Hi, we need a folding agricultural quadcopter that spreads granules. Our customers are contractors who put fertiliser and seed on wet or steep plots where a tractor can't go. It has to carry 50 kg in a 70 L hopper, take granules of 1 to 10 mm and put out up to 50 kg a minute. With its battery in, but no granules, it should weigh 49 kg, because two people lift it. Each rotor must be able to pull 550 N at peak. In hover with a full load it should draw 15 kW and last 0.12 hours, a bit over seven minutes. It runs on the packs our customers already own: 68.4 V, 30 Ah, 275 x 120 x 330 mm, 15 kg, swapped by hand in the field.

It takes off from a 3.5 m square trailer deck. Folded, it goes in a pickup bay 1.4 m long, 1.0 m wide and 1.0 m high. Folding is done by hand without tools, and the motors must refuse to start if an arm isn't properly locked. It gets hosed down daily with fertiliser dust all over it, so IP67. Pilots will also set it down fully loaded on one side first, on rough ground, and it has to take that.

We'll build about 400 a year. It sells near the top of the market, so reliability comes before the last bit of cost, but I don't want money wasted. We're a light-metal and plastics shop. Skilled hands for fitting are what we're shortest of, so use the same part on several corners where you can. Our deburring tumbler only takes short pieces.

**Design reasoning**

## What 50 kg asks of four rotors

I estimate 56 kg with battery, so 106 kg at take-off: 1,040 N, or 260 N a rotor. The 550 N peak is then 2.1 times a rotor's thrust in hover. The load cases are 550 N at each rotor, 1,040 N set down on one side, and daily washing.

A 1,160 mm rotor sweeps 1.057 m². In hover the air passes it at √(260 / (2 × 1.225 × 1.057)) = 10 m/s, which takes 2.6 kW. With an assumed figure of merit of 0.7 that is 3.7 kW, or 14.8 N m at 2,400 rpm.

| Choice | Taken | Alternative | Why it loses |
|---|---|---|---|
| Rotor | 1,160 mm | 1,400 mm | Fits the deck at 3.31 m and saves 17 % power, but needs 17.9 N m: a bigger motor on each arm; wanted after all, see the end |
| Folding | frame pitched 12°, arms pass above each other | level frame, arms side by side | The outer arm must clear the inner latch (74 mm) plus half a tube (25 mm): 0.87 m becomes 1.07 m, too wide |
| Arm lock | hooked lever | threaded collar | A half-turned collar looks closed; a lever's end position is easy to sense |
| Blade | core, then skin | one solid shot | An 11 mm thick nylon root draws voids |

## Passing the arms

The frame's corners stand 594 mm apart along each side. The arms are 851 and 881 mm from joint to motor, so they must pass each other. Pitching the flat frame nose-down puts the rear corners 124 mm higher, and one set of hinge pieces still serves all corners. Front arms rise 4.5° and rear arms fall 4.5°, which brings the motors within 27 mm of one height. The price is that all four thrust lines lean 2.7° rearward, so it hovers 2.7° nose-down.

Side beams are 40 x 60 x 2 mm box tube. Peak thrust bends them with about 330 N m at the welds (52 MPa) and 450 N m at the holes for the hopper's screws (86 MPa). Spacers keep the bolts from crushing them. Fatigue at the holes and the softened welds is still to be worked out.

## A joint that stays shut

550 N × 881 mm is 485 N m. The joint pivots on its upper edge, 41 mm above pin and hook, so the two pull 11.8 kN together. The pin lies 50 mm and the hook 60 mm from the arm's axis: 6.4 kN on the pin, 5.4 kN on the hook. The pin is 12 mm hardened steel; the hook is 20 mm thick 7075. An eccentric catch pin sets the pull.

The carbon tube is 50 x 46 mm. At the sleeve's end the lever is 770 mm: 424 N m over 3,480 mm³ gives 122 MPa.

A sprung bolt locks each lever. One switch senses the bolt, another the closed joint, and the motors arm only when all eight agree.

## Drives

| Axis | Needs | Has |
|---|---|---|
| Rotor, hover | 14.8 N m | 15 N m rated |
| Rotor, 550 N at 3,450 rpm | 32 N m | 34 N m peak |
| Disc, 1,300 rpm | 0.83 kg/s × 136 rad/s × (0.135 m)² = 2.1 N m; about 2.6 with friction and stirrer | 2.8 N m through a 3:1 belt |
| Stirrer, 81 rpm | about 0.5 N m | clutch slips at 1.4 to 2.1 N m; gearbox bears 3 |
| Gate | jam load unknown, to be measured with 10 mm granules | 1.4 N m × 68/19 = 5 N m before losses |

Two 6003 bearings carry each rotor. A blade pulls an estimated 6.9 kN at peak speed: over the eye's (42 − 16) × 11.15 mm that is 24 MPa, without the hole's notch, creep or fatigue, which must be added before release. Blades pivot on shoulder screws, so they swing back for stowing. Left loose, they would swing at whoever lifts the machine, so a rubber strap on each tube ties both down. The way round tube and blades is about 510 mm, and the strap is 530 mm long. For flight it is wound round the tube and buttoned. Each motor must first turn slowly, and stop if a strap still holds its blades; this control isn't in the model yet.

## Throwing under the skids

The 270 mm disc hangs below the hopper, and granules leave it 81 to 92 mm above the ground. The skids stand on four short feet so that a ridge between them doesn't rock the machine. Their raised middles have their undersides at 103 mm, above the throw. The legs still cross it, over an estimated 11 % of the circle.

A flat gate with two ports meters the flow. Four load cells on the side beams weigh the hopper. It sits ahead of centre, the battery behind.

## Pieces, materials and processes

At 400 a year, moulds pay for shapes with ribs and pockets. The rest starts from profile, tube, bar or sheet. Short pieces are tumbled; side beams and skids, over half a metre long, need deburring by hand.

| Pieces | Material | Process and what it asks |
|---|---|---|
| Beams, leg sockets | 6061-T6 | sawn and drilled in jigs, welded |
| Hinge roots, knuckles, motor plates | 6061-T6 | milled from extruded lengths |
| Skids | 6061-T6 | tube bent soft, then aged; one radius |
| Motor bases, bells | 6061-T6 | turned |
| Hinge pins, motor shafts | stainless 420 | turned, hardened, ground |
| Pod shells | A380 | die-cast; 1.6 mm wall, draft |
| Blades, throat, guard, disc, arm clips | PA6-GF30 | injection moulded; even walls, draft |
| Nose and tail covers, lid | ASA | injection moulded |
| Hopper | HDPE | rotationally moulded; 3 mm wall |
| Gate, pinion, stirrer | stainless 304 | laser-cut; the stirrer bent |
| Decks, battery tray, spreader floor | 5052-H32 | laser-cut; the decks bent |
| Bus bars | copper, tinned | laser-cut and tapped |

Bought: motor kits, speed controllers, carbon tubes, blade straps, bearings, disc motor, servo, gearbox, load cells, radars, camera, flight controller and radio.

## Leads through a wet frame

Loaded hover at 15 kW would draw 220 A; the 16.5 kW estimated below draws about 240 A. Two heavy leads, 9 mm thick, run from the battery socket to bus bars in the tail; how hot they get must be calculated. From there each arm's leads run inside beams, hinge and tube, with waves in the tube as slack for folding. The hollow frame may get wet and drains at its lowest edge. Nose and tail are shut by foam seals and by grommets that grip each lead, and breathe through membranes.

## Assembly and service

1. Weld and coat the frame; fit skids, load cells, clips and battery rails, shimmed to a gauge.
2. Fit nose and tail with their electronics, then close them.
3. Lower in the hopper and screw the built spreader on from below, then its disc.
4. Draw each arm's leads through its tube, plug in its controller, close its pod and glue the end of the blade strap to the tube. Then pin the arm on, and fit latch and balanced propeller.

The controller is plugged before its pod goes on, and the pod carries no leads. A propeller is replaced as a balanced unit. The battery lifts out once its plunger is drawn.

## Check against the brief

| Target | Result |
|---|---|
| 50 kg, 70 L | 50 kg not shown: hover takes 14.8 of 15 N m on an assumed figure of merit, so it waits for the new motors; volume to be confirmed by filling |
| 50 kg a minute, 1 to 10 mm | Disc torque uncertain: 2.6 of 2.8 N m, with friction guessed and to be measured; flow to be tested |
| 49 kg | **Missed**: about 56 kg, or 58 kg with 1,400 mm rotors. Without the battery it is about 41 or 43 kg to lift |
| 550 N a rotor | Not shown: 32 of 34 N m, on the same assumption; 1,400 mm rotors need 38 N m, from new motors that also reach their speed on a drained pack; to be tested |
| 15 kW | **Missed**: 14.9 kW at the shafts, about 16.5 kW at the battery with 90 % efficient drives |
| 0.12 h | **Missed**: takes 1.98 of the pack's 2.05 kWh, with next to nothing left for landing; to be timed |
| 3.5 m deck | Met: about 3.1 x 2.9 m, or 3.3 x 3.1 m with 1,400 mm rotors |
| Bay 1.4 x 1.0 x 1.0 m | Met: about 1.27 x 0.87 x 0.88 m, levers shut; the folded rear rotors are the highest point. Blades 120 mm longer, folded 15° outward, make it 0.87 + 2 × 0.12 × sin 15° = 0.93 m wide; their room under the rear hinges is to be checked with the new motors |
| Given battery | Size, weight and voltage met; plug, lock slot and 240 A to be checked on a customer's pack |
| Folds by hand, safe start | No tools needed, and switches block the start; hand force on the lever to be tested |
| IP67, daily hosing | Open: motors, bearings, battery socket and level sensor have no stated sealing, so coated stators, sealed bearings and IP67 versions of the other two must be specified; then to be tested, also with water jets (IPX5), which IP67 doesn't cover |
| Loaded landing on one side | Skid about 70 MPa under the static load; impact on skids and socket welds to be calculated, then tested |
| Cost, skilled fitting | Not costed; hours for shimming, gluing and balancing to be counted too |

Shedding the extra 7 kg would bring hover back to about 15 kW, but larger rotors are surer, so they must grow to 1,400 mm: 16.5 kW × 0.83 is 13.7 kW. The price is heavier motors, for about 18 N m in hover and 38 N m at peak. With the longer blades they add an estimated 2 kg, which makes it 13.7 × (108 / 106)^1.5 = 14.1 kW, and 0.12 h takes 82 % of the pack; a loaded hover must confirm this, as figure of merit and drive efficiency are assumed. Hinge roots, knuckles and motor plates weigh an estimated 6 kg together, so trimming them can't bring it down to 49 kg: may it be lifted with the battery out? If not, a weight list of the whole machine must find 9 kg. Other weak spots: hover uses nearly all of the motors' rated torque (the new ones need more in hand), blade flutter awaits a spin test, and a quadcopter comes down if one motor fails. The flight controller must therefore keep it inside a plot clear of people, and stop the other three motors if one fails; the model has neither so far. Its margin to the plot's edge is 2 m + (speed + 3 m/s) × (1 s + √(2 × height / 9.81)): 22 m at 7 m/s and 5 m up. The 2 m are its own reach to the blade tips, the 3 m/s are an estimate of what the other three motors add sideways as it tips over, and the 1 s is for noticing the failure. On a slope nobody may stand below it.

The model that follows still has the 1,160 mm rotors and their motors: larger blades, longer blade straps, new motors and the folded room have to be worked out together. Rotors, motors, fatigue, sealing, the missing controls and weight hold up its release, the weight until the list or the buyer's answer settles it.

design.py (build123d, millimetres) builds the pieces and their assembly, and ends with product, the parts list, where each made piece names the folder of its shop programs. Its other words: bodies: what moves as one, the first standing still; joins: how the copies of a body hold; joints: a tree, each at 0 in the pose drawn; stops: copies that meet at the end of a range; couples: gears, screws, belts and cables; springs: their two ends; cables: drawn only; order: each copy with the way it comes from, and how far; show: about six seconds of the product at work; carries: the load of its use; yearly: how many are made in a year; spec: the ratings, loads, sizes and flows of such a product; drives: what moves each axis; tools: tool points with their payload; balances: it walks, flies, swims or balances; tolerances: datums, sizes and fits that matter, by piece. Part 1 of 5:

FILE: design.py
"""Folding agricultural quadcopter with a 70 L granule spreader. The nose points to -y, its left side is +x."""
import math
from collections import namedtuple
from functools import cache

from build123d import *


def sin(a): return math.sin(math.radians(a))
def cos(a): return math.cos(math.radians(a))
def tan(a): return math.tan(math.radians(a))
def polar(r, a): return r * cos(a), r * sin(a)
def four(x, y, x0=0, y0=0): return [(x0 + i * x, y0 + j * y) for i in SIDES for j in SIDES]


SIDES = (1, -1)
CORNERS = [(1, -1), (-1, -1), (1, 1), (-1, 1)]  # front left, front right, rear left, rear right
UP, DOWN = (0, 0, 1), (0, 0, -1)
FOOT = (Align.CENTER, Align.CENTER, Align.MIN)
PITCH = {3: 0.5, 4: 0.7, 5: 0.8, 6: 1, 8: 1.25, 10: 1.5, 16: 1.5, 19: 1, 32: 1.5}
Bore = namedtuple("Bore", "at along d depth how", defaults=("drill",))  # how: drill, tap, ream, or sink for the 45 degree lead-in of a bore
CORNER_R, RIB_R = 1.25, 0.6  # inside corners of the mouldings: half a wall between walls, a quarter at the roots of thin ribs

# Frame: a flat rectangle, pitched nose down, with a hinge root at each node; it is welded in a jig that holds the roots by their pin bores and joint faces
FRAME_CENTRE, FRAME_PITCH = (0, -8, 600), 12
NODE_X, NODE_Y = 180, 297
BEAM_H = 60
SIDE_BEAM_W, SIDE_BEAM_WALL = 40, 2
CROSS_BEAM_W, CROSS_BEAM_WALL = 30, 3
ACCESS_D, DRAIN_D, DRAIN_X = 9.5, 6, 110  # holes that pass an M5 screw's head and its driver, and drains at the frame's lowest edge
BEAM_FACE = NODE_X + SIDE_BEAM_W / 2
SPACER_D, SPACER_WALL, SPACER_PROUD = 8, 1.2, 0.5  # keep the bolts from crushing the beam
FRAME = Location(FRAME_CENTRE, (FRAME_PITCH, 0, 0))

# Arms: the front pair rises, the rear pair falls
ARM_SWEEP, ARM_RISE, HINGE_ROLL = 37, 4.5, 4
ARM_LENGTH = {-1: 851, 1: 881}  # from the joint face to the motor, front and rear
FOLD = {-1: 134, 1: 137}
TUBE_D, TUBE_BORE, TUBE_START, BOND_LINE = 50, 46, 8, 0.2  # the bond line also keeps the carbon off the aluminium
SLEEVE_D, SLEEVE_WALL, SLEEVE_END = 56, 3 - BOND_LINE, 111
CROSS_BOLT_X = 32

# Hinge: x runs out along the arm from the joint face, +y is the pin's side
ROOT_L, ROOT_W, ROOT_H = 95, 70, 84
ROOT_FACES = ((126, 24, 28), (216, 26, 22))  # for side and cross beam: direction, distance from the node, window
ROOT_WALLS, ROOT_POCKET_R = (5.5, 3.5, 4), (18, 11)  # on the latch's side, on the pin's side, top and bottom
ROOT_ROOF = ROOT_H / 2 - ROOT_WALLS[2]
ROOT_POCKET_DEPTH, ROOT_POCKET_STEP = (86, 94), 5.5  # the deeper part stands off the pin's side, which leaves the side beam a whole face to be welded to
LEAD_GUARD = (50, 20, 3)  # rubber, where the leads bend round the root's mouth as the arm folds
WINDOW_H, WINDOW_R, WINDOW_DEPTH = 44, 9, 40
PIN_AT, PIN_D, EAR_R, EAR_BASE = (0, 50), 12, 14.5, 38
TONGUE_H, BUSH_D, BUSH_L, BUSH_FLANGE = 46, 14, 15, (20, 1)
FORK_GAP = TONGUE_H + 2 * BUSH_FLANGE[1] + 0.2
PIN_HEAD, PIN_THREAD = (19, 5), 13  # hexagon across flats and height; M8 length
KNUCKLE_L, KNUCKLE_H, KNUCKLE_FLANGE, KNUCKLE_WAY = 51, 62, (6, 82), 44
LEVER_AT, CATCH_AT, CATCH_D, LUG_R = (20, -60), (-18, -60), 8, 10
CATCH_JOURNAL, CATCH_THROW, CATCH_HEAD = 10, 0.5, (13, 4)  # the catch pin is an eccentric: turning it sets the latch's pull
CATCH_AXIS = (CATCH_AT[0], CATCH_AT[1] - CATCH_THROW)  # the neck is drawn at its deepest in the hook, so that any setting leads it away from the throat
THROAT_PLAY = 0.5  # the throat never lands on the pin: the lever's shut stop is the keeper
HOOK_T, HOOK_FINGER, HOOK_SLOT_DEPTH, LEVER_OPEN, PAST_CENTRE = 20, 13, 42, 18, 2.5  # at peak thrust the hook pulls 5.4 kN, 125 MPa in its back
WAVE_GAP = 0.85  # the working height of a DIN 137 A washer for M10
HOOK_GAP = HOOK_T + 2 * WAVE_GAP
LEVER_PIVOT, LEVER_SHOULDER = 10, 40  # an ISO 7379 screw, whose shoulder bears in both lugs
LUG_H = LEVER_SHOULDER - 0.2
HOOK_REACH = LEVER_AT[0] - CATCH_AT[0]
HOOK_BACK = (-ROOT_W / 2 - LEVER_AT[1]) * cos(LEVER_OPEN) - LEVER_AT[0] * sin(LEVER_OPEN)  # lies on the knuckle's corner when open
TANG_L, TANG_T, TANG_FACE, TANG_SCREWS = 86, 10, 2, (50, 76)
HANDLE_START, KNOB_X, HANDLE_H, HANDLE_DEPTH, HANDLE_WALL = 34, 238, (46, 30), 20, 3.5
HANDLE_R = 1  # inside the channel
KNOB_D, KNOB_H, KNOB_STEM, KNOB_RECESS, KNOB_BAR = 34, 12, 8, (28, 3), 6

# Safety catch, in the handle's coordinates: the knob draws back a sprung bolt, whose bevelled nose clicks under the roof of a keeper on the tube
SLIDE_PLAY, BOLT_TRAVEL, BOLT_BITE = 0.2, 8, 5
BOLT_X, BOLT_W, BOLT_BAR, BOLT_DROP, BOLT_LAND = (193, 245), 12, 6, 24, 3
KEEPER_X, KEEPER_WALL, KEEPER_ROOF, KEEPER_SADDLE = (214, 240), 2.2, -7.5, 34
GUIDE_RIB, STOP_L = 2, 10  # the ribs that guide the bolt run on so far over the keeper's roof, and rest on it: the nose's 0.5 of play hangs on no setting
TUBE_AXIS = LEVER_AT[1] + TANG_FACE
BOLT_SPRING, SPRING_WIRE, SPRING_SEAT, SPRING_Z = (6, 24), 0.6, 183, -5  # outside diameter and fitted length
LOCK_SWITCH, SWITCH_GAP, SWITCH_LEAD_X = (16, 8, 8), 1, 245  # senses the bolt's nose once it is home
JOINT_SWITCH_Y = -7  # a second switch, under the root's roof, senses the knuckle within 1 degree of home, where a shut hook can only lie behind its pin

# Skids: one flat loop of tube, leaning inward; corners as (along, up) in its plane
SKID_D, SKID_WALL, SKID_R, SKID_LEAD = 26, 2, 52, 1
SKID_X, SKID_LEAN, SKID_TOE, SOCKET_TILT = 266, 9.6, 1.9, 6
SOCKET_MOUTH = {-1: (-310, 402), 1: (311, 542)}
SKID_ARCH = 104
SKID_CORNERS = [(-401, 147), (-373, 0), (-272, 0), (-142, SKID_ARCH), (180, SKID_ARCH), (297, 0), (410, 0), (418, 267)]
SKID_INSERT, SKID_NECK, SOCKET_BOLTS = 60, 19, (16, 44)
SOCKET_D, SOCKET_BORE, SOCKET_PAD = 36, 26.3, (42, 14)
GUSSET_T, GUSSET_REACH, GUSSET_TURN = 4, {-1: 56, 1: 78}, {-1: -30, 1: 14}

# Clips for the folded arms
CLIP_Y, CLIP_T, CLIP_WALL, CLIP_WEB, LINER_T = 48, 20, 4, 3, 6
CLIP_BOLT_Z, CLIP_JAW, CLIP_RIB, CLIP_FOOT, CLIP_BOSS, LINER_MOUTH = 16, 18, 6, 12, 11.5, 44

# Pod: the origin is where the motor's axis meets the tube's
CLAMP_X, CLAMP_L, CLAMP_W, CLAMP_H, CLAMP_SLIT = -113, 44, 84, 29, 1
CLAMP_BOLTS, CLAMP_VOID = four(11, 35), (14, 25)  # the second is the inner top corner of a void beside the tube
TUBE_END = CLAMP_X + CLAMP_L / 2
# The motor plate and the clamp's upper half are one length of profile, so that no joint lies where the moment is greatest.
# Its two ribs are as deep as the clamp: peak thrust gives 36 MPa, and the motor nods at about 120 Hz, over the 58 to 80 Hz of the blades in hover
PLATE_TOP, PLATE_T, WING_T, PLATE_VOID = 35, 5, 3, (9, 29)
PLATE_UNDER, PLATE_RIB, PLATE_RIB_END, PLATE_POCKET_R, PLATE_BOSS = PLATE_TOP - PLATE_T, 3, 30, 9, 9
WING_START, WING_PLAY, WING_VENT, WING_VENT_Y = -82, 0.5, (84, 20), 56
CROWN_TOP, CROWN_WALL, CROWN_FLOOR = 50, 2.5, PLATE_TOP + 1  # the hollow top of the clamp
POD_PLAN = [(TUBE_END + 0.3, 48), (-52, 74), (44, 74), (77, 40)]
POD_WALL, POD_CHAMFER, POD_BEVEL, POD_DRAFT = 1.6, 3, 12, 1.5  # the bevel runs along the two long edges
POD_VENTS, POD_VENT = (38, 53), (88, 5)
POD_NOTCH = (46, -22)
KEEL_X, KEEL_Y, KEEL_RIB, KEEL_BAR = (-62, 34), 4, (2.6, 7), 26
SUMP_X, SUMP_D, SUMP_DRAIN = -68, 16, 4  # a round boss ends the keel, and drains the pod
STRAP_X, STRAP = -330, (TUBE_D + 0.2, TUBE_D + 12, 25)  # ties the folded blades to the tube; drawn as for flight, wound round it in three turns
# The controller hangs on the plate's ribs, and is plugged while the pod is off: supply and signals at its inner end, the phases at its outer end.
# The pod is a cover that carries no lead. It is screwed to the cold plate in thermal paste, and sheds 75 W into the downwash at a rise of about 50 K
ESC, ESC_X, ESC_EAR = (86, 62, 32), -14, (10, 3)
ESC_EARS, ESC_SCREWS = four(30, (CLAMP_W - PLATE_BOSS) / 2), four(35, 22)
ESC_PLUGS = {"minus": (-10, -11), "plus": (10, -11), "signal": (-17.5, -4), "joint": (17.5, -4), "lock": (-5.5, -19)}  # (y, z), in line with the tube's bore
ESC_Z = CLAMP_SLIT / 2 - ESC[2]
POD_BOTTOM = ESC_Z - POD_WALL
CONTROLLER_SCREWS, POD_SCREWS = [[(ESC_X + x, y) for x, y in screws] for screws in (ESC_EARS, ESC_SCREWS)]

# Motor, heights over the tube's axis
BEARING_6003, BEARING_6000 = (17, 35, 10, 22.8), (10, 26, 8, 15.1)  # bore, outside, width, inner ring
SEAT_PLAY = 0.02  # H7 seats; the rings are bonded, since warm aluminium would let go of a press fit
BASE_SPIGOT, BASE_FLANGE, BASE_SHOULDER = (44, 30), (84, 44), 58
MOTOR_SCREWS = [polar(34, a) for a in (45, 135, 225, 315)]
STATOR_D, STATOR_BORE, STATOR_Z, STATOR_H, SLOTS, POLES = 124, 50, 50, 24, 36, 42
STATOR_TOP = STATOR_Z + STATOR_H
MOTOR_BEARINGS = (BASE_SPIGOT[1] + 1, STATOR_TOP - BEARING_6003[2])
RING_D, RING_BORE, RING_Z = 136, 131, (39, 83.5)
BELL_D, BELL_TOP, BELL_WEB, BELL_HUB, BELL_VENTS, BELL_VENT_R = 138, 85, 80, (62, 75.5), 8, (37, 60)
SHAFT_HEAD, SHAFT_END, SHAFT_HOLLOW = (22, 82, 88), 14, (10, 42)
SHAFT_SHOULDER = MOTOR_BEARINGS[0] + 2  # ends inside the lower ring: the nut clamps both rings, their spacer and the bell against the head
SHAFT_WASHER, WASHER_PILOT = (10.2, 22, 4), (16.9, 1.5)  # thick enough to bridge the ring's bore, in which its pilot centres it
PHASE_AT, PHASE_WINDOW = [(52, y) for y in (-9, 0, 9)], ((41, 68), 44, 6)
# Each bell is balanced with its ring and shaft, in two planes, by epoxy putty inside the ring above and below the magnets; each propeller is balanced as a unit.
# Together they keep ISO 21940 G6.3, 26 g mm at 3450 rpm
BELL_UNBALANCE, PROPELLER_UNBALANCE = 5, 16  # g mm that may remain: in each plane of the bell, and in the propeller

# Propeller
ROTOR_R, PIVOT_R, PIVOT_D = 580, 45, 10
HUB_T, HUB_W, BRIDGE, BRIDGE_R, HUB_PLATE_T = 14, 28, (30, 64), 7, 6
HUB_SCREWS = four(7.5, 24)
# A blade's ISO 7379 screw bears with its shoulder in reamed seats of both cheeks, at 95 MPa; its thread carries only a lock nut, sunk in the hub
PIVOT_SHOULDER, PIVOT_POCKET_D = 25, 20
PIVOT_POSITION = 0.02  # the H7 seats lie so true in hub and plate that any plate fits any hub
BLADE_WASHER_T, HUB_FORK = 1, 14  # a wave washer gives the pivot its friction
BLADE_ROOT_T = HUB_FORK - WAVE_GAP - 2 * BLADE_WASHER_T
BLADE_Z = BELL_TOP + HUB_T + WAVE_GAP + BLADE_WASHER_T + BLADE_ROOT_T / 2
HUB_TOP = BELL_TOP + HUB_T + HUB_FORK
PIVOT_Z = HUB_TOP + HUB_PLATE_T - PIVOT_SHOULDER
# Root and neck are solid, and a bronze bush is moulded into the eye; at 3450 rpm a blade pulls 6.9 kN, 24 MPa over the eye and over the neck
BLADE_EYE, BLADE_BUSH, BLADE_FLAT, BLADE_NECK = 42, (PIVOT_D + 0.05, 16, 10), 22, (58, 26)  # the root's faces are flat to 22, and run out into the neck at 58
HEEL_FLAT = 0.5  # a flat at the heel, where the gate is cut off
BLADE_HEEL = BLADE_EYE / 2 - HEEL_FLAT
# station, leading edge, trailing edge, height, pitch, thickness, camber; a rotor lifts 260 N at 2400 rpm and 560 N at 3450
BLADE_ROWS = [(12, 14, -14, 0, 0, 10.8, 0), (42, 14, -15, 0, 0, 10.8, 0), (117, 20, -64, 4.5, 14, 9, 5), (320, 18, -42, 8, 11, 8, 3.8),
    (ROTOR_R - PIVOT_R, 16, -19, 11, 6, 4, 2)]
# The section is 12 % thick and carries its mass well forward: in nylon that has taken up water (G 1.5 GPa) the blade is free of flutter to 4200 rpm
AEROFOIL, OVAL = (0, 0.85, 1, 0.34, 0), (0.17, 0.6, 0.9, 0.95, 0.17)  # shares of what the thickness adds to the edge's, at these shares of the chord:
CHORD_SHARES, BLADE_EDGE = (0, 0.06, 0.22, 0.6, 1), 1
BLADE_CLASS, BLADE_TRIM = 100, 2  # blades are paired within so many g mm about the rotor's axis, and the heavier tip is sanded back by so many mm at most, 60 g mm each
# Such blades are one shot of carbon-filled nylon, or a carbon lay-up. So that its thick sections have no voids, this one is moulded in
# two shots of one glass nylon, which fuse: first a core round the bush and along the thick of the blade, then the skin
CORE_EYE, CORE_T, EVEN = 34, 4, (1, 1, 1, 1, 1)
CORE_HEEL, CORE_SPRUE, SPRUE_STUB = CORE_EYE / 2 - HEEL_FLAT, 2.5, 0.15  # the second shot closes over the stub of the core's gate
CORE_ROWS = [(BLADE_ROWS[1][0], 10.5, -10.5, 0, 0, CORE_T, 0), (80, 13, -24, 2.8, 8.4, 2.8, 0.8), (BLADE_ROWS[2][0], 15, -20, 7.2, 8.3, 2.8, 0.7),
    (BLADE_ROWS[3][0], 14, -10, 10.4, 5.1, 2.5, 0.5), (460, 12, 4, 12.3, 1.6, 1.8, 0.2)]
_post = (PIVOT_R - BRIDGE[0] / 2 + BRIDGE_R, BRIDGE[1] / 2 - BRIDGE_R)
_flank = math.asin(BLADE_EYE / 2 / math.hypot(BLADE_NECK[0], BLADE_NECK[1] / 2)) - math.atan2(BLADE_NECK[1] / 2, BLADE_NECK[0])
BLADE_SWING = 180 - math.degrees(math.atan2(_post[1], _post[0]) + math.asin((BLADE_EYE / 2 + BRIDGE_R) / math.hypot(*_post)) - _flank)  # the root meets the bridge

# Hopper: faceted bodies through these corners of the +x half
HOPPER_WALL, HOPPER_R, HOPPER_TOP, HOPPER_FLOOR, HOPPER_BACK = 3, 7, 861, 166, 56
RivetNut = namedtuple("RivetNut", "d hole head head_t length thread grip")
CELL_H, HOPPER_PAD = 16, (50, 38, 2.5)  # a pad, riveted to the hopper by its nut, spreads each cell's load to the walls
HOPPER_NUT, SPREADER_NUT, SENSOR_NUT = RivetNut(5, 7, 10, 1, 15.5, 5.5, 5.5), RivetNut(5, 7, 10, 1, 13, 5.5, 3), RivetNut(8, 11, 16, 1.5, 18, 8, 3)
HOPPER_SEAT = CELL_H + HOPPER_NUT.head_t + HOPPER_PAD[2]


def shoulder(x, y, above=0):
    """A corner of the hopper's shoulder, which lies on the pads of the load cells."""
    return x, y, above + FRAME_CENTRE[2] + (y - FRAME_CENTRE[1]) * tan(FRAME_PITCH) + (BEAM_H / 2 + HOPPER_SEAT) / cos(FRAME_PITCH)


NECK_PLAN = [(201, HOPPER_BACK - 2), (201, -182), (126, -256)]
LID_WALL, LID_H, LID_PLAY, LID_TAIL, LID_DRAFT = 2.5, 18, 2.5, 5.5, 1.5  # the skirt stands further off at the back, for the hinges' nuts
LID_SEAL_T, LID_GAP = 6, 4.5
LID_TOP = HOPPER_TOP + LID_GAP + LID_WALL
LID_HINGE_X, LEAF, LEAF_T, LEAF_SCREWS, BARREL_D, BARREL_PIN, BARREL_SPLIT = 110, 40, 5, 25, 11, 5, 24.8  # torque hinge 40 x 40
LEAF_WASHER_SEAT = (8, 12, 12)
LEDGE = (NECK_PLAN[0][1] + LID_TAIL + LID_PLAY + LID_WALL + (LEAF / 2 - LID_H) * tan(LID_DRAFT), LID_TOP - LEAF / 2)  # carries the hinges
LID_AXIS, LID_OPEN = (LEDGE[0] + BARREL_D / 2, LEDGE[1]), 179.5
TURN_LATCH_Y, TURN_LATCH_D, TURN_LATCH_FLATS, TURN_LATCH_HEAD, TONGUE = -213, 19, 16, (34, 4), (35, 16, 4)
RECESS_X, RECESS_Y, RECESS_H = 201, -10, 45  # a shallow step at the back of each shoulder
HOPPER_BODIES = [
    [(x, y, z) for x, y in NECK_PLAN for z in (790, HOPPER_TOP)],
    [(204, RECESS_Y, 838), (204, -180, 838), (127, -257, 838), (204, -205, 785), (137, -276, 785), shoulder(204, RECESS_Y), shoulder(204, -205), shoulder(137, -276)],
    [p for y in (RECESS_Y - 30, HOPPER_BACK) for p in ((204, y, 840), shoulder(204, y, RECESS_H))],
    [shoulder(RECESS_X, y, above) for y in (RECESS_Y - 30, HOPPER_BACK) for above in (0, RECESS_H + 30)],
    [(150, HOPPER_BACK - 4, 700), (150, -235, 700), (122, -262, 700), (150, -235, 330), (122, -262, 340), (150, HOPPER_BACK - 4, 236), (150, -40, 205), (150, -165, 262),
        (90, -246, 246), (90, 10, 190), (90, -120, 190)],
    [shoulder(x, y, above) for x, y in ((158, HOPPER_BACK - 3), (158, -238), (125, -270)) for above in (0, 30)] + [shoulder(x, y, -30)
        for x, y in ((128, HOPPER_BACK - 6), (128, -226), (113, -240))],
    [(60, -268, 500), (50, -250, 530), (122, -235, 525), (132, -245, 500), (66, -291, 430), (138, -262, 430), (66, -291, 350), (138, -262, 350), (30, -250, 255),
        (100, -235, 260), (120, -150, 300), (120, -150, 500)],
    [(94, -256, 290), (94, 24, 290), (94, -256, 186), (94, 24, 212), (86, -190, HOPPER_FLOOR), (86, -12, HOPPER_FLOOR)],
    [(145, y, z) for y, z in ((30, LEDGE[1]), LEDGE, (LEDGE[0], LEDGE[1] - 26), (30, LEDGE[1] - 70))]]
HOPPER_BEADS = [((-60, 316), (-147, 352)), ((-56, 290), (-136, 274)), ((-56, 258), (-104, 250)), ((-22, 250), (-22, 520))]  # stiffening beads on each side, (y, z) to (y, z)
BEAD_X, BEAD_R = 145, 9
MOUTH_RIM, OUTLET_D = 14, 128
CELL_AT = ((-128, -1), (12, 1))  # middle of each load cell along the beam, and the way that its loaded end points
CELL_L, CELL_LOAD, CELL_BOLTS = 80, 30, (-32, -18)
AMP_Y, AMP, TIE_Y, TIE_PLATE = 0, (52, 62, 26), -72, (50, 46, 3)
AMP_SCREWS, TIE_SCREWS = [(-17, -14), (17, -14)], [(-14, 16), (14, 16)]
LEVEL_AT = (150, -215, 350)

# Spreader, about its own axis
SPREADER = Pos(0, -101, 0)
GUARD_D, GUARD_Z, GUARD_T, RIB_T = 435, 112.6, 2.4, 2.4
DISC_D, DISC_T, VANES, VANE_H = 270, 3, 6, 11
DISC_Z = 78
DISC_WEB, DISC_HUB, DISC_SOCKET = DISC_Z + 6, (19, 20), 8  # a hexagon of aluminium, across flats and long, drives the disc in a socket so deep
FLOOR_Z, FLOOR_T, THROAT_D, TOWER_SEAT = 150, 5, 180, 5
FLOOR_TOP = FLOOR_Z + FLOOR_T
SPREADER_SCREWS = [polar(80, a) for a in (45, 135, 225, 315)]
PORT_X, PORT_R, PORT_ANGLE, SKIRT_R = 36, 62, 84, 66  # the two ports pass 50 kg of granules a minute
GATE_T, MODULE, GATE_TEETH, PINION_TEETH, GATE_OPEN = 2, 2, 68, 19, 90  # from shut to open the servo turns 322 degrees
GATE_LUG, GATE_LUG_AT, GATE_STOP_R, GATE_STOP_D = (73, 8), 135, 70.5, 5.5  # a lug on the rim meets the head of an M3 screw at each end
_beside = math.degrees(math.asin((GATE_LUG[1] + GATE_STOP_D) / 2 / GATE_STOP_R))
GATE_STOPS = [polar(GATE_STOP_R, a) for a in (GATE_LUG_AT - _beside, GATE_LUG_AT + GATE_OPEN + _beside)]
SERVO_X = MODULE * (GATE_TEETH + PINION_TEETH) / 2
SERVO_SCREWS = [(SERVO_X, -18), (SERVO_X, 39)]
BELT_PITCH, BELT_TEETH, BELT_W, BELT_Z = 3, 158, 15, 133.5
BELT_C = 176  # centres for the 474 mm belt
Pulley = namedtuple("Pulley", "teeth bore flange hub screw screw_l")
DISC_PULLEY, MOTOR_PULLEY = Pulley(60, 10, 61, 33, 5, 10), Pulley(20, 8, 23, 14, 3, 3)  # HTD 3M
PULLEY_HUB_L, PULLEY_FLANGE_T, PULLEY_FACE, PULLEY_GROOVE = 7.5, 1.2, BELT_W + 1.3, (2, 1.28)
PULLEY_Z = BELT_Z - PULLEY_FACE / 2 - PULLEY_FLANGE_T - PULLEY_HUB_L
DISC_MOTOR, DISC_MOTOR_SCREWS = (57, 60), [polar(19, a) for a in (45, 135, 225, 315)]  # throwing 50 kg a minute at 1300 rpm takes 2 N m, 2.6 with friction and stirrer
TROUGH_R = (33, 27)
SPINDLE_D, SPINDLE_FLANGE, SPINDLE_TOP = 36, (56, 4), 186
SPINDLE_SCREWS = [polar(23, a) for a in (30, 150, 270)]
SPINDLE_BEARINGS, SHAFT_COLLAR = (FLOOR_Z - SPINDLE_FLANGE[1], 164), (12, 3)
GEARBOX, GEARBOX_Z, GEARBOX_RATIO = (32, 28), 176, 16  # closes the spindle's housing, and slows the stirrer to 81 rpm
GEARBOX_IN, GEARBOX_OUT = (6, 2.5, 8), (8, 6)  # its socket: diameter, distance of the flat from the axis, depth; its shaft: diameter, across two flats
DISC_SHAFT_Z, SHAFT_FLAT, MOTOR_FLAT, CLIP_GROOVE = (DISC_WEB, GEARBOX_Z + GEARBOX_IN[2]), 4, 3.5, 8
STIRRER_T, STIRRER_W, STIRRER_BACK, STIRRER_LEG, STIRRER_BEND = 2, 16, 44, 44, 55  # its two fingers reach down over the ports
# Slip clutch: the stirrer is free on the shaft, between two linings and two keyed plates. Two disc springs, squeezed by a screw that seats on the shaft's end, press with 380 N.
# It slips at 1.4 to 2.1 N m (friction 0.3 to 0.45): over the 0.5 that stirring takes, and under the gearbox's 3
CLUTCH_RING, CLUTCH_PLATE_T, LINING_T = (GEARBOX_OUT[0] + 0.2, 16), 2, 1
DISC_SPRING, DISC_SPRING_SQUEEZE = (0.6, 0.45), 0.3  # DIN 2093 B 16: thickness, height of the cone
CLUTCH_Z = GEARBOX_Z + GEARBOX[1] + 0.5
STIRRER_Z = CLUTCH_Z + CLUTCH_PLATE_T + LINING_T
CLUTCH_SPRING_Z = STIRRER_Z + STIRRER_T + LINING_T + CLUTCH_PLATE_T
CLUTCH_TOP = CLUTCH_SPRING_Z + 2 * (sum(DISC_SPRING) - DISC_SPRING_SQUEEZE)

# Battery bay
BATTERY, BATTERY_Y, BATTERY_Z = (275, 120, 330), 144, 436
BATTERY_FOOT = (8, 20)  # tapered: it finds the rails, and pushes the plunger aside
RAIL_SHIM = (64, 52, 1)  # picked from 0.5 to 2 thick, to set the rails on a gauge whatever the welded frame's width
RAIL_L, RAIL_WALL, RAIL_PLAY, RAIL_PORT_D, TRAY_T = 268, 2, 0.5, 10.4, 3
RAIL_BOLTS = [(128, -CLIP_BOLT_Z), (128, CLIP_BOLT_Z), (172, -CLIP_BOLT_Z), (172, CLIP_BOLT_Z)]  # on the side beam
TRAY_SCREWS = four(144.5, 52)
BUNDLE_X, BUNDLE_D, P_CLIP_T, P_CLIP_REACH = 60, 12, 1.2, 14  # the payload's leads run under the tray in two clips
P_CLIP_SCREWS = [(BUNDLE_X + P_CLIP_REACH, j * 68) for j in SIDES]
PLUNGER_Z, PLUNGER_D, PLUNGER_PIN, PLUNGER_TRAVEL, PLUNGER_WASHER = 686, 16, 8, 8, (17, 30, 3)  # on two washers it stands 6.5 into the battery
SOCKET, SOCKET_FLANGE, SOCKET_SCREWS = (64, 36, 22), (96, 5), [(i * 41, 0) for i in SIDES]
PLUG_BLADES, PLUG_KEY, PLUG_H = [(x, 0) for x in range(-20, 13, 8)], (20, 0), 16

# Nose and tail: the origin lies on the cross beam's outer face, y runs away from the frame
COVER_WALL, COVER_R, SEAL_W, SEAL_T, SEAL_GAP, NOSE_LEAN = 2.5, 7, 5, 4, 2.7, 1
NOSE = FRAME * Pos(0, -NODE_Y - CROSS_BEAM_W / 2, 0) * Rot(0, 0, 180) * Rot(-NOSE_LEAN, 0, 0)
TAIL = FRAME * Pos(0, NODE_Y + CROSS_BEAM_W / 2, 0) * Rot(-FRAME_PITCH, 0, 0)
NOSE_RIM, NOSE_FLOOR, NOSE_TIP, FACE_LEAN, TAIL_RIM, TAIL_DROP, TAIL_TOP = 52, -72, 198, 2, 47, 132, 73


def back(x, z, lean): return x, -z * tan(lean), z
def snout(x, z): return x, NOSE_TIP - (NOSE_RIM - z) * tan(FACE_LEAN), z
def belly(x, y): return x, y, y * tan(FRAME_PITCH) - TAIL_DROP / cos(FRAME_PITCH)


NOSE_PLANS = [[back(132, NOSE_RIM, NOSE_LEAN)[:2], (200, 108), (205, 127), (110, 147)], [(100, 40), (112, 135), (60, NOSE_TIP)]]
NOSE_BODIES = [
    [(*p, NOSE_RIM) for p in NOSE_PLANS[0]] + [back(112, NOSE_FLOOR, NOSE_LEAN), (112, 70, NOSE_FLOOR), (194, 108, -44), (199, 121, -44), (203, 125, 2), (110, 145, 18),
        (70, 112, NOSE_FLOOR)],
    [(*p, NOSE_RIM) for p in NOSE_PLANS[1]] + [snout(57, -32), (104, 134, -30), (90, 45, NOSE_FLOOR), (58, 128, NOSE_FLOOR)]]
NOSE_TOP_BODIES = [
    [(*p, NOSE_RIM + SEAL_GAP) for p in NOSE_PLANS[0]] + [(128, 3, 118), (156, 76, 115), (100, 118, 104), (196, 116, 68), (60, 100, 118)],
    [(*p, NOSE_RIM + SEAL_GAP) for p in NOSE_PLANS[1]] + [(48, 194, 69), (92, 134, 98), (70, 50, 112), (40, 140, 102)]]
TAIL_PLAN = [back(125, TAIL_RIM, FRAME_PITCH)[:2], (158, 70), (143, 160), (75, 186)]
TAIL_BODIES = [[(*p, TAIL_RIM) for p in TAIL_PLAN] + [belly(104, TAIL_DROP * sin(FRAME_PITCH)), belly(100, 100), belly(68, 146), (138, 156, 18), (70, 180, 2)]]
TAIL_TOP_PLAN = [(182, -68), (182, 75), (152, 168), (78, 194)]
TAIL_TOP_BODIES = [[(*p, TAIL_RIM + SEAL_GAP) for p in TAIL_TOP_PLAN] + [(179, -65, TAIL_TOP), (179, 73, TAIL_TOP), (140, 152, TAIL_TOP), (72, 176, TAIL_TOP)]]
DOME_AT, DOME, PEDESTAL_D = (0, 72, 170), (70, 64), (78, 90)
DOME_SEAT = Location(DOME_AT, (FRAME_PITCH + NOSE_LEAN, 0, 0))
ANTENNA_AT, ANTENNA = (148, 23), (54, 92)
CAMERA, CAMERA_Z = (112, 40, 11), -8
FRONT_RADAR, TERRAIN_RADAR, REAR_RADAR = (96, 86, 34), (96, 68, 22), (118, 28, 60)
REAR_RADAR_Y, REAR_RADAR_NOTCH, REAR_RADAR_TAB = 106, (36, 10, 7), 20
BRACKET_T, BRACKET_W, BRACKET_Y, BRACKET_BEND, BRACKET_LEG = 2.5, 92, (94, 166), 61, 72
TERRAIN_TILT, TERRAIN_LEG, TERRAIN_REACH = 25, 74, 40  # the terrain radar leans forward, so that it looks past the spreader
BRACKET_SCREWS = four(34, 7, 0, 113)
TERRAIN_LEAD_Y, FRONT_RADAR_LEAD, DECK_WAY = 54, 0.72, {"nose": (-70, 68), "tail": (-83, 62)}  # the second as a share of the way up the chin
# Nose and tail each breathe through a membrane in the floor, out of the rain and the downwash: the barometer follows the air outside within 0.4 s
VENT_D, VENT_THREAD, VENT_HEAD, VENT_NUT, NOSE_VENT, TAIL_VENT = 32, 10, (36, 12), 5, (-72, 40), (72, 46)
LINK_ANTENNA = (40, 10, 1)  # two dipoles, stuck inside the nose's wings, whose plastic lets the waves through

# Decks and electronics
DECK_T, DECK_W, DECK_L, BEND_R = 4, 190, 124, 4
DECKS = {"nose": (NOSE, NOSE_LEAN, -34, 62), "tail": (TAIL, FRAME_PITCH, -62, 92)}  # place, lean of the wall, height, flange
DECK_WINDOWS, DECK_WINDOW_D = {"nose": [(0, 96), *[(i * 21, 42) for i in SIDES]], "tail": four(38, 22, 0, 72) + [(0, 72)]}, 36
DECK_SCREWS, HARNESS_X = four(72, 21), 36
LEAD_X, LEAD_Z, PAYLOAD_X = 11, -42, 44
# A grommet's membrane grips each lead in a hole of its own, (x, y, diameter); the hollow frame behind it is a wet room
Grommet = namedtuple("Grommet", "hole bore panel ways", defaults=((),))
WALL_T, GROMMET_GRIP = COVER_WALL + DECK_T, 0.4  # a sealing grommet is so much larger than its hole, all round
HARNESS_SPREAD, HARNESS_Z, NOSE_LANES, TRUNK_WAYS = 5, (-9, 0, 8), (-7, 0, 7), ((4, -3), (3, 4))
PAYLOAD_WAYS = [polar(4.6, 72 * k + 90) for k in range(5)]
GROMMETS = {
    "Harness grommet": Grommet(38, 34, WALL_T + CROSS_BEAM_WALL, [(i * HARNESS_SPREAD, z, d) for i in SIDES for z, d in zip(HARNESS_Z, (7, 7, 4))]),
    "Nose grommet": Grommet(30, 24, WALL_T + CROSS_BEAM_WALL, [(0, z, d) for z, d in zip(NOSE_LANES, (6, 4, 3))]),
    "Trunk grommet": Grommet(24, 21, WALL_T + CROSS_BEAM_WALL, [(i * x, z, d) for i in SIDES for (x, z), d in zip(TRUNK_WAYS, (6, 3))]),
    "Lead grommet": Grommet(16, 12, WALL_T, [(0, 0, 9)]), "Payload grommet": Grommet(20, 16, WALL_T, [(*p, 4) for p in PAYLOAD_WAYS]),
    "Sensor grommet": Grommet(8, 4, COVER_WALL), "Deck grommet": Grommet(16, 12, DECK_T), "Knuckle grommet": Grommet(KNUCKLE_WAY, 38, TUBE_START)}
WALL_GROMMETS = {"nose": {"Nose grommet": [(i * HARNESS_X, 0) for i in SIDES]},
                 "tail": {"Harness grommet": [(i * HARNESS_X, 0) for i in SIDES], "Trunk grommet": [(0, 0)], "Lead grommet": [(i * LEAD_X, LEAD_Z) for i in SIDES],
                          "Payload grommet": [(-PAYLOAD_X, LEAD_Z)]}}
PILLARS, PILLAR_H, STANDOFF_H = four(85, 45, 0, 68), 100, 12
CAP_TOWER_D, SEALING_WASHER_T = 15, 0.8
BOARD_T, CLINCH_NUT = 1.6, {4: (7.9, 5.4), 5: (8.7, 6.4)}  # body and shank
HUB_BOARD, HUB_BOARD_Y, HUB_BOARD_HOLES = (110, 58), 46, four(50, 24)
POWER_BOARD, POWER_BOARD_Y = (148, 104), 70
BAR, BAR_Y, BAR_SCREW_X, LUG_X = (146, 16, 6), (8, 42), 66, (-55, -33, -LEAD_X, 33, 55)
# Three screws draw each bar on to its land, from below into the copper, each on a conical spring washer that takes up the laminate's creep; the nylon standoffs only carry weight
CONTACT_X, CONTACT_SPRING = (-44, 0, 44), (4.3, 9, 1)
CONTACTS = [(x, y) for y in BAR_Y for x in CONTACT_X]
POWER_BOARD_HOLES = [(i * BAR_SCREW_X, y) for y in (*BAR_Y, -45) for i in SIDES]
CONTROLLER, CONTROLLER_Y, CONTROLLER_FEET, BUFFER = (56, 42, 24), 102, four(35, 14), (10, 10)
HUB_SOCKETS = {"trunk": (-28, -16), "left amplifier": (-8, -16), "all-round radar": (14, -16), "right amplifier": (30, -16),
               "terrain radar": (-36, 21), "front radar": (-18, 21), "camera": (0, 21), "flight controller": (18, 21), "radio": (36, 21)}
POWER_SOCKETS = {"front left": (46, -45), "rear left": (30, -45), "front right": (-46, -45), "rear right": (-30, -45), "motor trunk": (0, -45), "trunk": (-67, -21),
                 "rear radar": (-50, -34), "battery": (-4, -34), "level sensor": (9, -34), "gate servo": (24, -34), "disc signal": (38, -34), "disc motor": (52, -34)}
RADIO, RADIO_AT, RADIO_SCREW_Y = (26, 44, 16), (74, 68), 27


# ---------------------------------------------------------------- places

def seat(at, way):
    """A place at a point with its z axis along a direction."""
    return Plane(at, z_dir=way).location


def spot(place, *p): return (place * Pos(*p)).position
def heading(place, *v): return spot(place, *v) - place.position


def arm_axes(sx, sy):
    """The middle of an arm's joint face, the arm's direction, and the direction up from it."""
    out = Vector(sx * cos(ARM_SWEEP) * cos(ARM_RISE), sy * sin(ARM_SWEEP) * cos(ARM_RISE), -sy * sin(ARM_RISE))
    return spot(FRAME, sx * NODE_X, sy * NODE_Y, 0) + out * ROOT_L, out, (Vector(UP) - out * out.Z).normalized()


def hinge_at(sx, sy):
    """One set of hinge pieces serves all corners; at two of them it lies upside down."""
    face, out, up = arm_axes(sx, sy)
    return Plane(face, out, up * (-sx * sy)).location * Rot(-sx * HINGE_ROLL, 0, 0)


def upright(sx, sy): return Rot(0 if sx * sy < 0 else 180, 0, 0)
def fold_at(sx, sy): return hinge_at(sx, sy) * Pos(*PIN_AT) * upright(sx, sy)
def lever_at(sx, sy): return hinge_at(sx, sy) * Pos(*LEVER_AT)
def handle_at(sx, sy): return lever_at(sx, sy) * Pos(0, TANG_FACE, 0) * Rot(90, 0, 0)


def tube_at(sx, sy):
    face, out, up = arm_axes(sx, sy)
    return Plane(face, out, up).location


def pod_at(sx, sy): return tube_at(sx, sy) * Pos(ARM_LENGTH[sy], 0, 0)
def hub_at(sx, sy): return pod_at(sx, sy) * Rot(0, 0, 90)
def blade_at(sx, sy, k): return hub_at(sx, sy) * Rot(0, 0, 180 * k) * Pos(PIVOT_R, 0, BLADE_Z)
def skid_at(sx): return Pos(sx * SKID_X, 0, SKID_D / 2) * Rot(0, 0, 90 - sx * SKID_TOE) * Rot(90 - sx * SKID_LEAN, 0, 0)
def socket_at(sx, sy): return skid_at(sx) * Pos(*SOCKET_MOUTH[sy]) * Rot(0, 0, SOCKET_TILT) * Rot(-90, 0, 0)
def gusset_at(sx, sy): return socket_at(sx, sy) * Rot(0, 0, sx * (90 + GUSSET_TURN[sy])) * Rot(90, 0, 0)
def cell_at(sx, y, way): return FRAME * Pos(sx * NODE_X, y, BEAM_H / 2) * Rot(0, 0, way * 90)
def flank_at(sx, y): return FRAME * Plane((sx * BEAM_FACE, y, 0), (0, sx, 0), (sx, 0, 0)).location
def rail_at(sx): return Pos(0, BATTERY_Y, BATTERY_Z) * Rot(0, 0, 90 - sx * 90)


def deck_at(end):
    place, lean, z, _ = DECKS[end]
    return place * Pos(0, COVER_WALL / cos(lean) - z * tan(lean), z)


def wall_at(end):
    """The cross beam's outer face in the coordinates of a cover, with z into the cover."""
    return Rot(DECKS[end][1], 0, 0) * Plane((0, 0, 0), (-1, 0, 0), (0, 1, 0)).location


def plane_in(place, origin, normal):
    """A plane of the product, in the coordinates of a piece."""
    return Plane(spot(place.inverse(), *origin), z_dir=heading(place.inverse(), *normal))


def folded_centre(sy):
    """Where the folded left arm passes the clip: (x, z)."""
    arm = hinge_at(1, sy) * Pos(*PIN_AT) * Rot(0, 0, FOLD[sy]) * Pos(-PIN_AT[0], -PIN_AT[1])
    way = heading(arm, 1, 0, 0)
    p = arm.position + way * ((CLIP_Y - arm.position.Y) / way.Y)
    return p.X, p.Z


CLIP_Z = FRAME_CENTRE[2] + (CLIP_Y - FRAME_CENTRE[1]) * tan(FRAME_PITCH)
CAMERA_SEAT = Location(snout(0, CAMERA_Z), (-FACE_LEAN, 0, 0)) * Plane((0, 0, 0), (-1, 0, 0), (0, 1, 0)).location
FRONT_RADAR_SEAT = Location((0, BRACKET_Y[1], NOSE_FLOOR), (-BRACKET_BEND, 0, 0)) * Pos(0, 34, 0)
TERRAIN_SEAT = Location((0, BRACKET_Y[0], NOSE_FLOOR), (TERRAIN_TILT, 0, 0)) * Pos(0, -TERRAIN_REACH, -BRACKET_T) * Rot(180, 0, 0)
_chin = [Vector(0, *p[1:]) for p in (NOSE_BODIES[1][-1], NOSE_BODIES[1][3])]
LEAD_SEATS = [seat((0, TERRAIN_LEAD_Y, NOSE_FLOOR), DOWN), seat(_chin[0] + (_chin[1] - _chin[0]) * FRONT_RADAR_LEAD, (_chin[1] - _chin[0]).rotate(Axis.X, -90))]
REAR_RADAR_SEAT, TAIL_VENT_SEAT = [Rot(FRAME_PITCH, 0, 0) * Pos(*p, -TAIL_DROP) * Rot(180, 0, 0) for p in ((0, REAR_RADAR_Y), TAIL_VENT)]
NOSE_VENT_SEAT = Pos(*NOSE_VENT, NOSE_FLOOR) * Rot(180, 0, 0)


# ---------------------------------------------------------------- features

def bores(holes):
    """Cuts holes into the piece that is being built."""
    for h in holes:
        r, mouth = h.d / 2, Plane(h.at, z_dir=h.along)
        add(Solid.make_cone(r + h.depth, r, h.depth, mouth) if h.how == "sink" else Solid.make_cylinder(r, h.depth, mouth), mode=Mode.SUBTRACT)


def lead_ins(holes, size=0.5):
    """A chamfer at both ends of through holes."""
    return [Bore(tuple(Vector(h.at) + Vector(h.along) * h.depth * k), tuple(Vector(h.along) * s), h.d, size, "sink") for h in holes for k, s in enumerate(SIDES)]


def down(points, z, d, depth, how="drill"): return [Bore((x, y, z), DOWN, d, depth, how) for x, y in points]
def upward(points, z, d, depth, how="drill"): return [Bore((x, y, z), UP, d, depth, how) for x, y in points]
def moved(place, holes): return [h._replace(at=tuple(spot(place, *h.at)), along=tuple(heading(place, *h.along))) for h in holes]
def mirrored(half): return [*half, *[(x, -y) for x, y in half[::-1]]]
def both_sides(half): return [*half[::-1], *[(-x, y) for x, y in half]]


def outline(points, radius=0):
    """A polygon, its corners rounded."""
    if sum(a[0] * b[1] - a[1] * b[0] for a, b in zip(points, [*points[1:], points[0]])) < 0:
        points = points[::-1]
    with BuildSketch() as sketch:
        Polygon(*points, align=None)
        if radius:
            fillet(sketch.vertices(), radius)
    return sketch.sketch


def inside_corners(part):
    """The edges along which two faces meet in a sharp inside corner."""
    normals = {}
    for face in part.faces():
        for edge in face.edges().filter_by(lambda e: e.length > 0.001):
            normals.setdefault(edge, []).append(face.normal_at(edge @ 0.5))
    return ShapeList(edge for edge, n in normals.items() if n[0].cross(n[-1]).dot(edge % 0.5) < -sin(5))


def level(z): return lambda edge: all(abs((edge @ u).Z - z) < 0.01 for u in (0, 0.5, 1))


def grown(sketch, by):
    return Face(sketch.face().outer_wire().offset_2d(by, kind=Kind.INTERSECTION))


def turned(profile):
    """A solid of revolution about z from (radius, z) corners."""
    with BuildPart() as part:
        revolve(Plane.XZ * outline(profile), Axis.Z)
    return part.part


def ring(bore, d, h, z=0):
    return turned([(bore / 2, z), (d / 2, z), (d / 2, z + h), (bore / 2, z + h)])


def block(size, radius):
    with BuildPart() as part:
        with BuildSketch():
            RectangleRounded(*size[:2], radius)
        extrude(amount=size[2])
    return part.part


def sector(radii, angle, corner, turn=0):
    """A piece of a ring about the origin, with round corners."""
    with BuildSketch() as sketch:
        Circle(radii[1])
        Circle(radii[0], mode=Mode.SUBTRACT)
        add(outline([(0, 0), polar(2 * radii[1], turn - angle / 2), polar(2 * radii[1], turn + angle / 2)]), mode=Mode.INTERSECT)
        fillet(sketch.vertices().filter_by(lambda v: abs(v.X * sin(turn) - v.Y * cos(turn)) > 1 and abs(math.hypot(v.X,
                v.Y) * cos(angle / 2) - v.X * cos(turn) - v.Y * sin(turn)) < 0.01), corner)
    return sketch.sketch


def two_circles(r1, r2, distance):
    """The outline round a circle at the origin and another one further along y."""
    a = math.degrees(math.asin((r1 - r2) / distance))
    (x1, y1), (x2, y2) = polar(r1, a), polar(r2, a)
    with BuildSketch() as sketch:
        with BuildLine():
            Line((x1, y1), (x2, distance + y2))
            ThreePointArc((x2, distance + y2), (0, distance + r2), (-x2, distance + y2))
            Line((-x2, distance + y2), (-x1, y1))
            ThreePointArc((-x1, y1), (0, -r1), (x1, y1))
        make_face()
    return sketch.sketch


def faceted(corners, radius, wall=0, rim=None):
    """The convex body through the corners and their mirror images, its edges blended; with wall, the room in it. The facet at the height rim keeps sharp edges."""
    with BuildPart() as sharp:
        ConvexPolyhedron([(s * x, y, z) for x, y, z in corners for s in SIDES])
    facets = [Plane(face) for face in sharp.faces()]
    mouth = [plane for plane in facets if rim is not None and abs(plane.origin.Z - rim) < 0.01]
    with BuildPart() as body:
        with Locations(sharp.part.bounding_box().center()):
            Box(*[2 * side for side in sharp.part.bounding_box().size])
        for plane in facets:
            split(bisect_by=plane.offset(radius if plane in mouth else -radius), keep=Keep.BOTTOM)
        add(body.solid().offset_3d([], radius - wall), mode=Mode.REPLACE)
        for plane in mouth:
            split(bisect_by=plane, keep=Keep.BOTTOM)
    return body.part


def tower(top, foot, d, wall=0, draft=1):
    """A screw tower about z that narrows from its mouth at the height foot to its top; with wall, the pocket in it."""
    way, r = math.copysign(1, top - foot), d / 2 - wall
    return turned([(0, foot), (r + abs(top - foot) * tan(draft), foot), (r, top - way * wall), (0, top - way * wall)])


def gear(teeth, cut, backlash=0.15):
    """The outline of a spur gear with a tooth at each of the angles in cut; the rest of the rim is at the root."""
    pitch = MODULE * teeth / 2
    base, root, tip = pitch * cos(20), pitch - 1.25 * MODULE, pitch + MODULE

    def half(r):
        roll = math.acos(min(base / r, 1))
        return math.degrees((math.pi * MODULE / 2 - backlash) / 2 / pitch + tan(20) - math.radians(20) - math.tan(roll) + roll)
    low = max(base, root)
    with BuildSketch() as sketch:
        with BuildLine():
            for a, following in zip(cut, [*cut[1:], cut[0] + 360]):
                for s in SIDES:
                    ThreePointArc(*[polar(r, a + s * half(r)) for r in (low, pitch, tip)])
                    if low > root:
                        Line(polar(root, a + s * half(low)), polar(low, a + s * half(low)))
                Line(polar(tip, a - half(tip)), polar(tip, a + half(tip)))
                ThreePointArc(polar(root, a + half(low)), polar(root, (a + following) / 2), polar(root, following - half(low)))
        make_face()
    return sketch.sketch


def bent_sheet(t, length, width, legs):
    """A sheet that lies on z = 0 from y = 0 to length. Each leg, (length, angle), is bent up about an outer corner: the first at y = 0, a second at the far end."""
    sides, bends = [], []
    for (leg, angle), y, s in zip(legs, (0, length), SIDES):
        tip, inner = (y - s * leg * cos(angle), leg * sin(angle)), (y + s * t * tan(angle / 2), t)
        sides.append([(y, 0), tip, (tip[0] + s * t * sin(angle), tip[1] + t * cos(angle)), inner])
        bends += [(inner, BEND_R), ((y, 0), BEND_R + t)]
    with BuildPart() as sheet:
        with BuildSketch(Plane.YZ) as section:
            add(outline(sides[0] + (sides[1][::-1] if legs[1:] else [(length, t), (length, 0)])))
            for (y, z), radius in bends:
                fillet(section.vertices().sort_by_distance((y, z, 0))[0], radius)
        extrude(amount=width / 2, both=True)
    return sheet.part

# ---------------------------------------------------------------- frame

def root_face(k):
    """The face of a hinge root that a beam is welded to, in the hinge's coordinates."""
    angle, distance, _ = ROOT_FACES[k]
    x, y = polar(distance, angle)
    return Plane((x - ROOT_L, y, 0), (*polar(1, angle + 90), 0), (*polar(1, angle), 0))


def beam_at(k, s):
    """A side beam (k = 0) or a cross beam (k = 1); its own x runs along it."""
    return FRAME * (Pos(0, s * NODE_Y, 0) * Rot(0, 0, 90 - s * 90) if k else Pos(s * NODE_X, 0, 0) * Rot(0, 0, 90))


def beam_ends(k, s):
    """The planes of the two saw cuts, each facing into the beam."""
    ends = [hinge_at(*c) * root_face(k).location for c in ([(-s, s), (s, s)] if k else [(s, -1), (s, 1)])]
    return [plane_in(beam_at(k, s), end.position, heading(end, *UP)) for end in ends]


def beam_tube(k): return (CROSS_BEAM_W, CROSS_BEAM_WALL) if k else (SIDE_BEAM_W, SIDE_BEAM_WALL)


def beam_section(k):
    width, wall = beam_tube(k)
    with BuildSketch() as section:
        RectangleRounded(width, BEAM_H, wall + 0.5)
        RectangleRounded(width - 2 * wall, BEAM_H - 2 * wall, 0.5, mode=Mode.SUBTRACT)
    return section.sketch


def beam(k, s, holes):
    with BuildPart() as part:
        extrude(Plane.YZ * beam_section(k), NODE_Y, both=True)
        for end in beam_ends(k, s):
            split(bisect_by=end, keep=Keep.TOP)
        bores(holes)
    return part.part


def beam_bolts(s):
    """Bolt holes of rail, clip, lashing ring and load cells in a side beam, each from the wall that its spacer passes."""
    rail = [Bore((y, -s * SIDE_BEAM_W / 2, z), (0, s, 0), 5.5, SIDE_BEAM_W) for y, z in RAIL_BOLTS]
    ring_bolts = moved(beam_at(0, s).inverse() * flank_at(s, TIE_Y), upward(TIE_SCREWS, -SIDE_BEAM_W, 5.5, SIDE_BEAM_W))
    clip = moved(beam_at(0, s).inverse(), [Bore((s * (BEAM_FACE - SIDE_BEAM_W), CLIP_Y, CLIP_Z + j * CLIP_BOLT_Z), (s, 0, 0), 5.5, SIDE_BEAM_W) for j in SIDES])
    return rail + clip + ring_bolts, upward([(y + way * x, 0) for y, way in CELL_AT for x in CELL_BOLTS], -BEAM_H / 2, 5.5, BEAM_H)


def side_beam_holes(s):
    """With those for the amplifier, and the ways to the hopper's screws."""
    here, bolts = beam_at(0, s).inverse(), sum(beam_bolts(s), [])
    amplifier = moved(here * flank_at(s, AMP_Y), down(AMP_SCREWS, 0, 3.3, 4) + down([(0, 0)], 0, 7, 4))
    return bolts + [h._replace(d=SPACER_D + 0.2, depth=6) for h in bolts] + amplifier + upward([(y + way * CELL_LOAD, 0) for y, way in CELL_AT], -BEAM_H / 2, ACCESS_D, BEAM_H)


def spacer(length): return ring(SPACER_D - 2 * SPACER_WALL, SPACER_D, length - SIDE_BEAM_WALL + SPACER_PROUD, SIDE_BEAM_WALL - length)
def make_short_spacer(): return spacer(SIDE_BEAM_W)
def make_long_spacer(): return spacer(BEAM_H)
def make_left_beam(): return beam(0, 1, side_beam_holes(1))
def make_right_beam(): return beam(0, -1, side_beam_holes(-1))


def cross_beam_holes(end):
    """A deck's screws go in through the inner wall and bear on the outer one."""
    def wall(points, d, side=1): return [Bore((x, side * CROSS_BEAM_W / 2, z), (0, -side, 0), d, CROSS_BEAM_WALL + 2) for x, z in points]
    return wall(DECK_SCREWS, 5.5) + wall(DECK_SCREWS, ACCESS_D, -1) + [h for name, points in WALL_GROMMETS[end].items() for h in wall([p for p in points if p[1] == 0],
        GROMMETS[name].hole)]


DRAINS = upward([(i * DRAIN_X, CROSS_BEAM_W / 2 - CROSS_BEAM_WALL - DRAIN_D / 2 - 1) for i in SIDES], -BEAM_H / 2, DRAIN_D, CROSS_BEAM_WALL + 2)


def make_front_beam(): return beam(1, -1, cross_beam_holes("nose") + DRAINS)
def make_rear_beam(): return beam(1, 1, cross_beam_holes("tail"))


def ear(centre, r, feet):
    """A round lug whose flanks run down to two points."""
    c, touch = Vector(centre), []
    for foot, other in (feet, feet[::-1]):
        to = Vector(foot) - c
        spread = math.degrees(math.acos(min(r / to.length, 1)))
        turn = -math.copysign(spread, to.cross(Vector(other) - c).Z)
        touch.append(c + to.normalized().rotate(Axis.Z, turn) * r)
    with BuildSketch() as sketch:
        with BuildLine():
            Polyline(touch[0], feet[0], feet[1], touch[1])
            TangentArc(touch[1], touch[0], tangent=touch[1] - Vector(feet[1]))
        make_face()
    return sketch.sketch


def root_plan():
    (a, da, _), (b, db, _) = ROOT_FACES
    side = lambda angle, d, y: ((d - y * sin(angle)) / cos(angle) - ROOT_L, y)
    tip = (da * cos(a) + db * cos(b) - ROOT_L, da * sin(a) + db * sin(b))
    return outline([(0, -ROOT_W / 2), (0, ROOT_W / 2), side(a, da, ROOT_W / 2), tip, side(b, db, -ROOT_W / 2)])


def pin_ear(s): return ear(PIN_AT, EAR_R, ((s * EAR_BASE, ROOT_W / 2), (0, ROOT_W / 2)))
def catch_lug(): return ear(CATCH_AXIS, LUG_R, ((-HOOK_SLOT_DEPTH + 3, -ROOT_W / 2), (-2, -ROOT_W / 2)))
def lever_lug(): return ear(LEVER_AT, LUG_R, ((2, -ROOT_W / 2), (KNUCKLE_L - 6, -ROOT_W / 2)))


ROOT_HOLES = down([PIN_AT], ROOT_H / 2, PIN_D, ROOT_H, "ream") + down([CATCH_AXIS], LUG_H / 2, CATCH_JOURNAL, LUG_H, "ream")
ROOT_LEAD_INS = lead_ins(ROOT_HOLES)
CATCH_LOCK = [Bore((CATCH_AXIS[0], CATCH_AXIS[1] - LUG_R, (LUG_H + HOOK_GAP) / 4), (0, 1, 0), 5, LUG_R - 3, "tap")]


def root_pocket(step=0):
    latch, pin, _ = ROOT_WALLS
    with BuildSketch() as section:
        add(outline(mirrored([(latch - ROOT_W / 2, ROOT_ROOF), (ROOT_W / 2 - pin - step, ROOT_ROOF)])))
        for corners, radius in zip(section.vertices().group_by(Axis.X), ROOT_POCKET_R):
            fillet(section.vertices().filter_by(lambda v: abs(v.X - corners[0].X) < 0.01), radius)
    return section.sketch


def make_hinge_root():
    with BuildPart() as root:
        extrude(root_plan(), ROOT_H / 2, both=True)
        extrude(pin_ear(-1), ROOT_H / 2, both=True)
        extrude(pin_ear(-1), FORK_GAP / 2, both=True, mode=Mode.SUBTRACT)
        extrude(catch_lug(), LUG_H / 2, both=True)
        for step, depth in zip((0, ROOT_POCKET_STEP), ROOT_POCKET_DEPTH):
            extrude(Plane.YZ * root_pocket(step), depth, dir=(-1, 0, 0), mode=Mode.SUBTRACT)
        with BuildSketch(Plane.YZ):  # room for the hook
            with Locations((CATCH_AT[1], 0)):
                Rectangle(ROOT_W, HOOK_GAP)
        extrude(amount=-HOOK_SLOT_DEPTH, mode=Mode.SUBTRACT)
        for k, (_, _, width) in enumerate(ROOT_FACES):  # cable ways into the beams
            with BuildSketch(root_face(k)):
                RectangleRounded(width, WINDOW_H, WINDOW_R)
            extrude(amount=-WINDOW_DEPTH, mode=Mode.SUBTRACT)
        bores(ROOT_HOLES + ROOT_LEAD_INS + CATCH_LOCK)
    return root.part


def make_lead_guard(): return block(LEAD_GUARD, 3)


def socket_section():
    with BuildSketch() as section:
        Circle(SOCKET_D / 2)
        RectangleRounded(*SOCKET_PAD, 2)
        Circle(SOCKET_BORE / 2, mode=Mode.SUBTRACT)
    return section.sketch


def socket_top(sx, sy):
    """The underside of the hinge root, seen from its leg socket."""
    under = hinge_at(sx, sy) * upright(sx, sy) * Pos(0, 0, -ROOT_H / 2)
    return plane_in(socket_at(sx, sy), under.position, heading(under, *UP))


def height_of(plane, x, y):
    """The z of a plane over a point."""
    n, o = plane.z_dir, plane.origin
    return o.Z - (n.X * (x - o.X) + n.Y * (y - o.Y)) / n.Z


SOCKET_HOLES = [Bore((SOCKET_PAD[0] / 2, 0, z), (-1, 0, 0), 5.5, SOCKET_PAD[0]) for z in SOCKET_BOLTS]


def leg_socket(sx, sy):
    with BuildPart() as socket:
        extrude(socket_section(), 2 * SKID_INSERT)
        split(bisect_by=socket_top(sx, sy), keep=Keep.BOTTOM)
        bores(SOCKET_HOLES)
    return socket.part


def make_front_left_socket(): return leg_socket(1, -1)
def make_front_right_socket(): return leg_socket(-1, -1)
def make_rear_left_socket(): return leg_socket(1, 1)
def make_rear_right_socket(): return leg_socket(-1, 1)


def gusset(sy):
    """A plate from the leg socket to the underside of the cross beam, clear of the hinge root."""
    beam_plane = plane_in(gusset_at(1, sy) * Rot(-90, 0, 0), spot(FRAME, 0, 0, -BEAM_H / 2), heading(FRAME, *UP))
    top = lambda u: min(height_of(beam_plane, u, j * GUSSET_T / 2) for j in SIDES)
    near, far, relief = SOCKET_D / 2, GUSSET_REACH[sy], 12
    with BuildPart() as plate:
        extrude(outline([(near, 6), (near + 5, 6), (far, top(far) - 6), (far, top(far)), (near + relief, top(near + relief)), (near + relief, top(near) - relief),
                (near, top(near) - 2 * relief)]), GUSSET_T / 2, both=True)
    return plate.part


def make_front_gusset(): return gusset(-1)
def make_rear_gusset(): return gusset(1)


def skid_path():
    """Corners of the tube's centre line. Both ends are parallel, so that they slide into their sockets together."""
    end = lambda sy, v: (SOCKET_MOUTH[sy][0] - v * sin(SOCKET_TILT), SOCKET_MOUTH[sy][1] + v * cos(SOCKET_TILT))
    return [end(-1, SKID_INSERT), end(-1, -SKID_NECK), *SKID_CORNERS, end(1, -SKID_NECK), end(1, SKID_INSERT)]


SKID_HOLES = [h for sy in SIDES for h in moved(skid_at(1).inverse() * socket_at(1, sy), SOCKET_HOLES)]
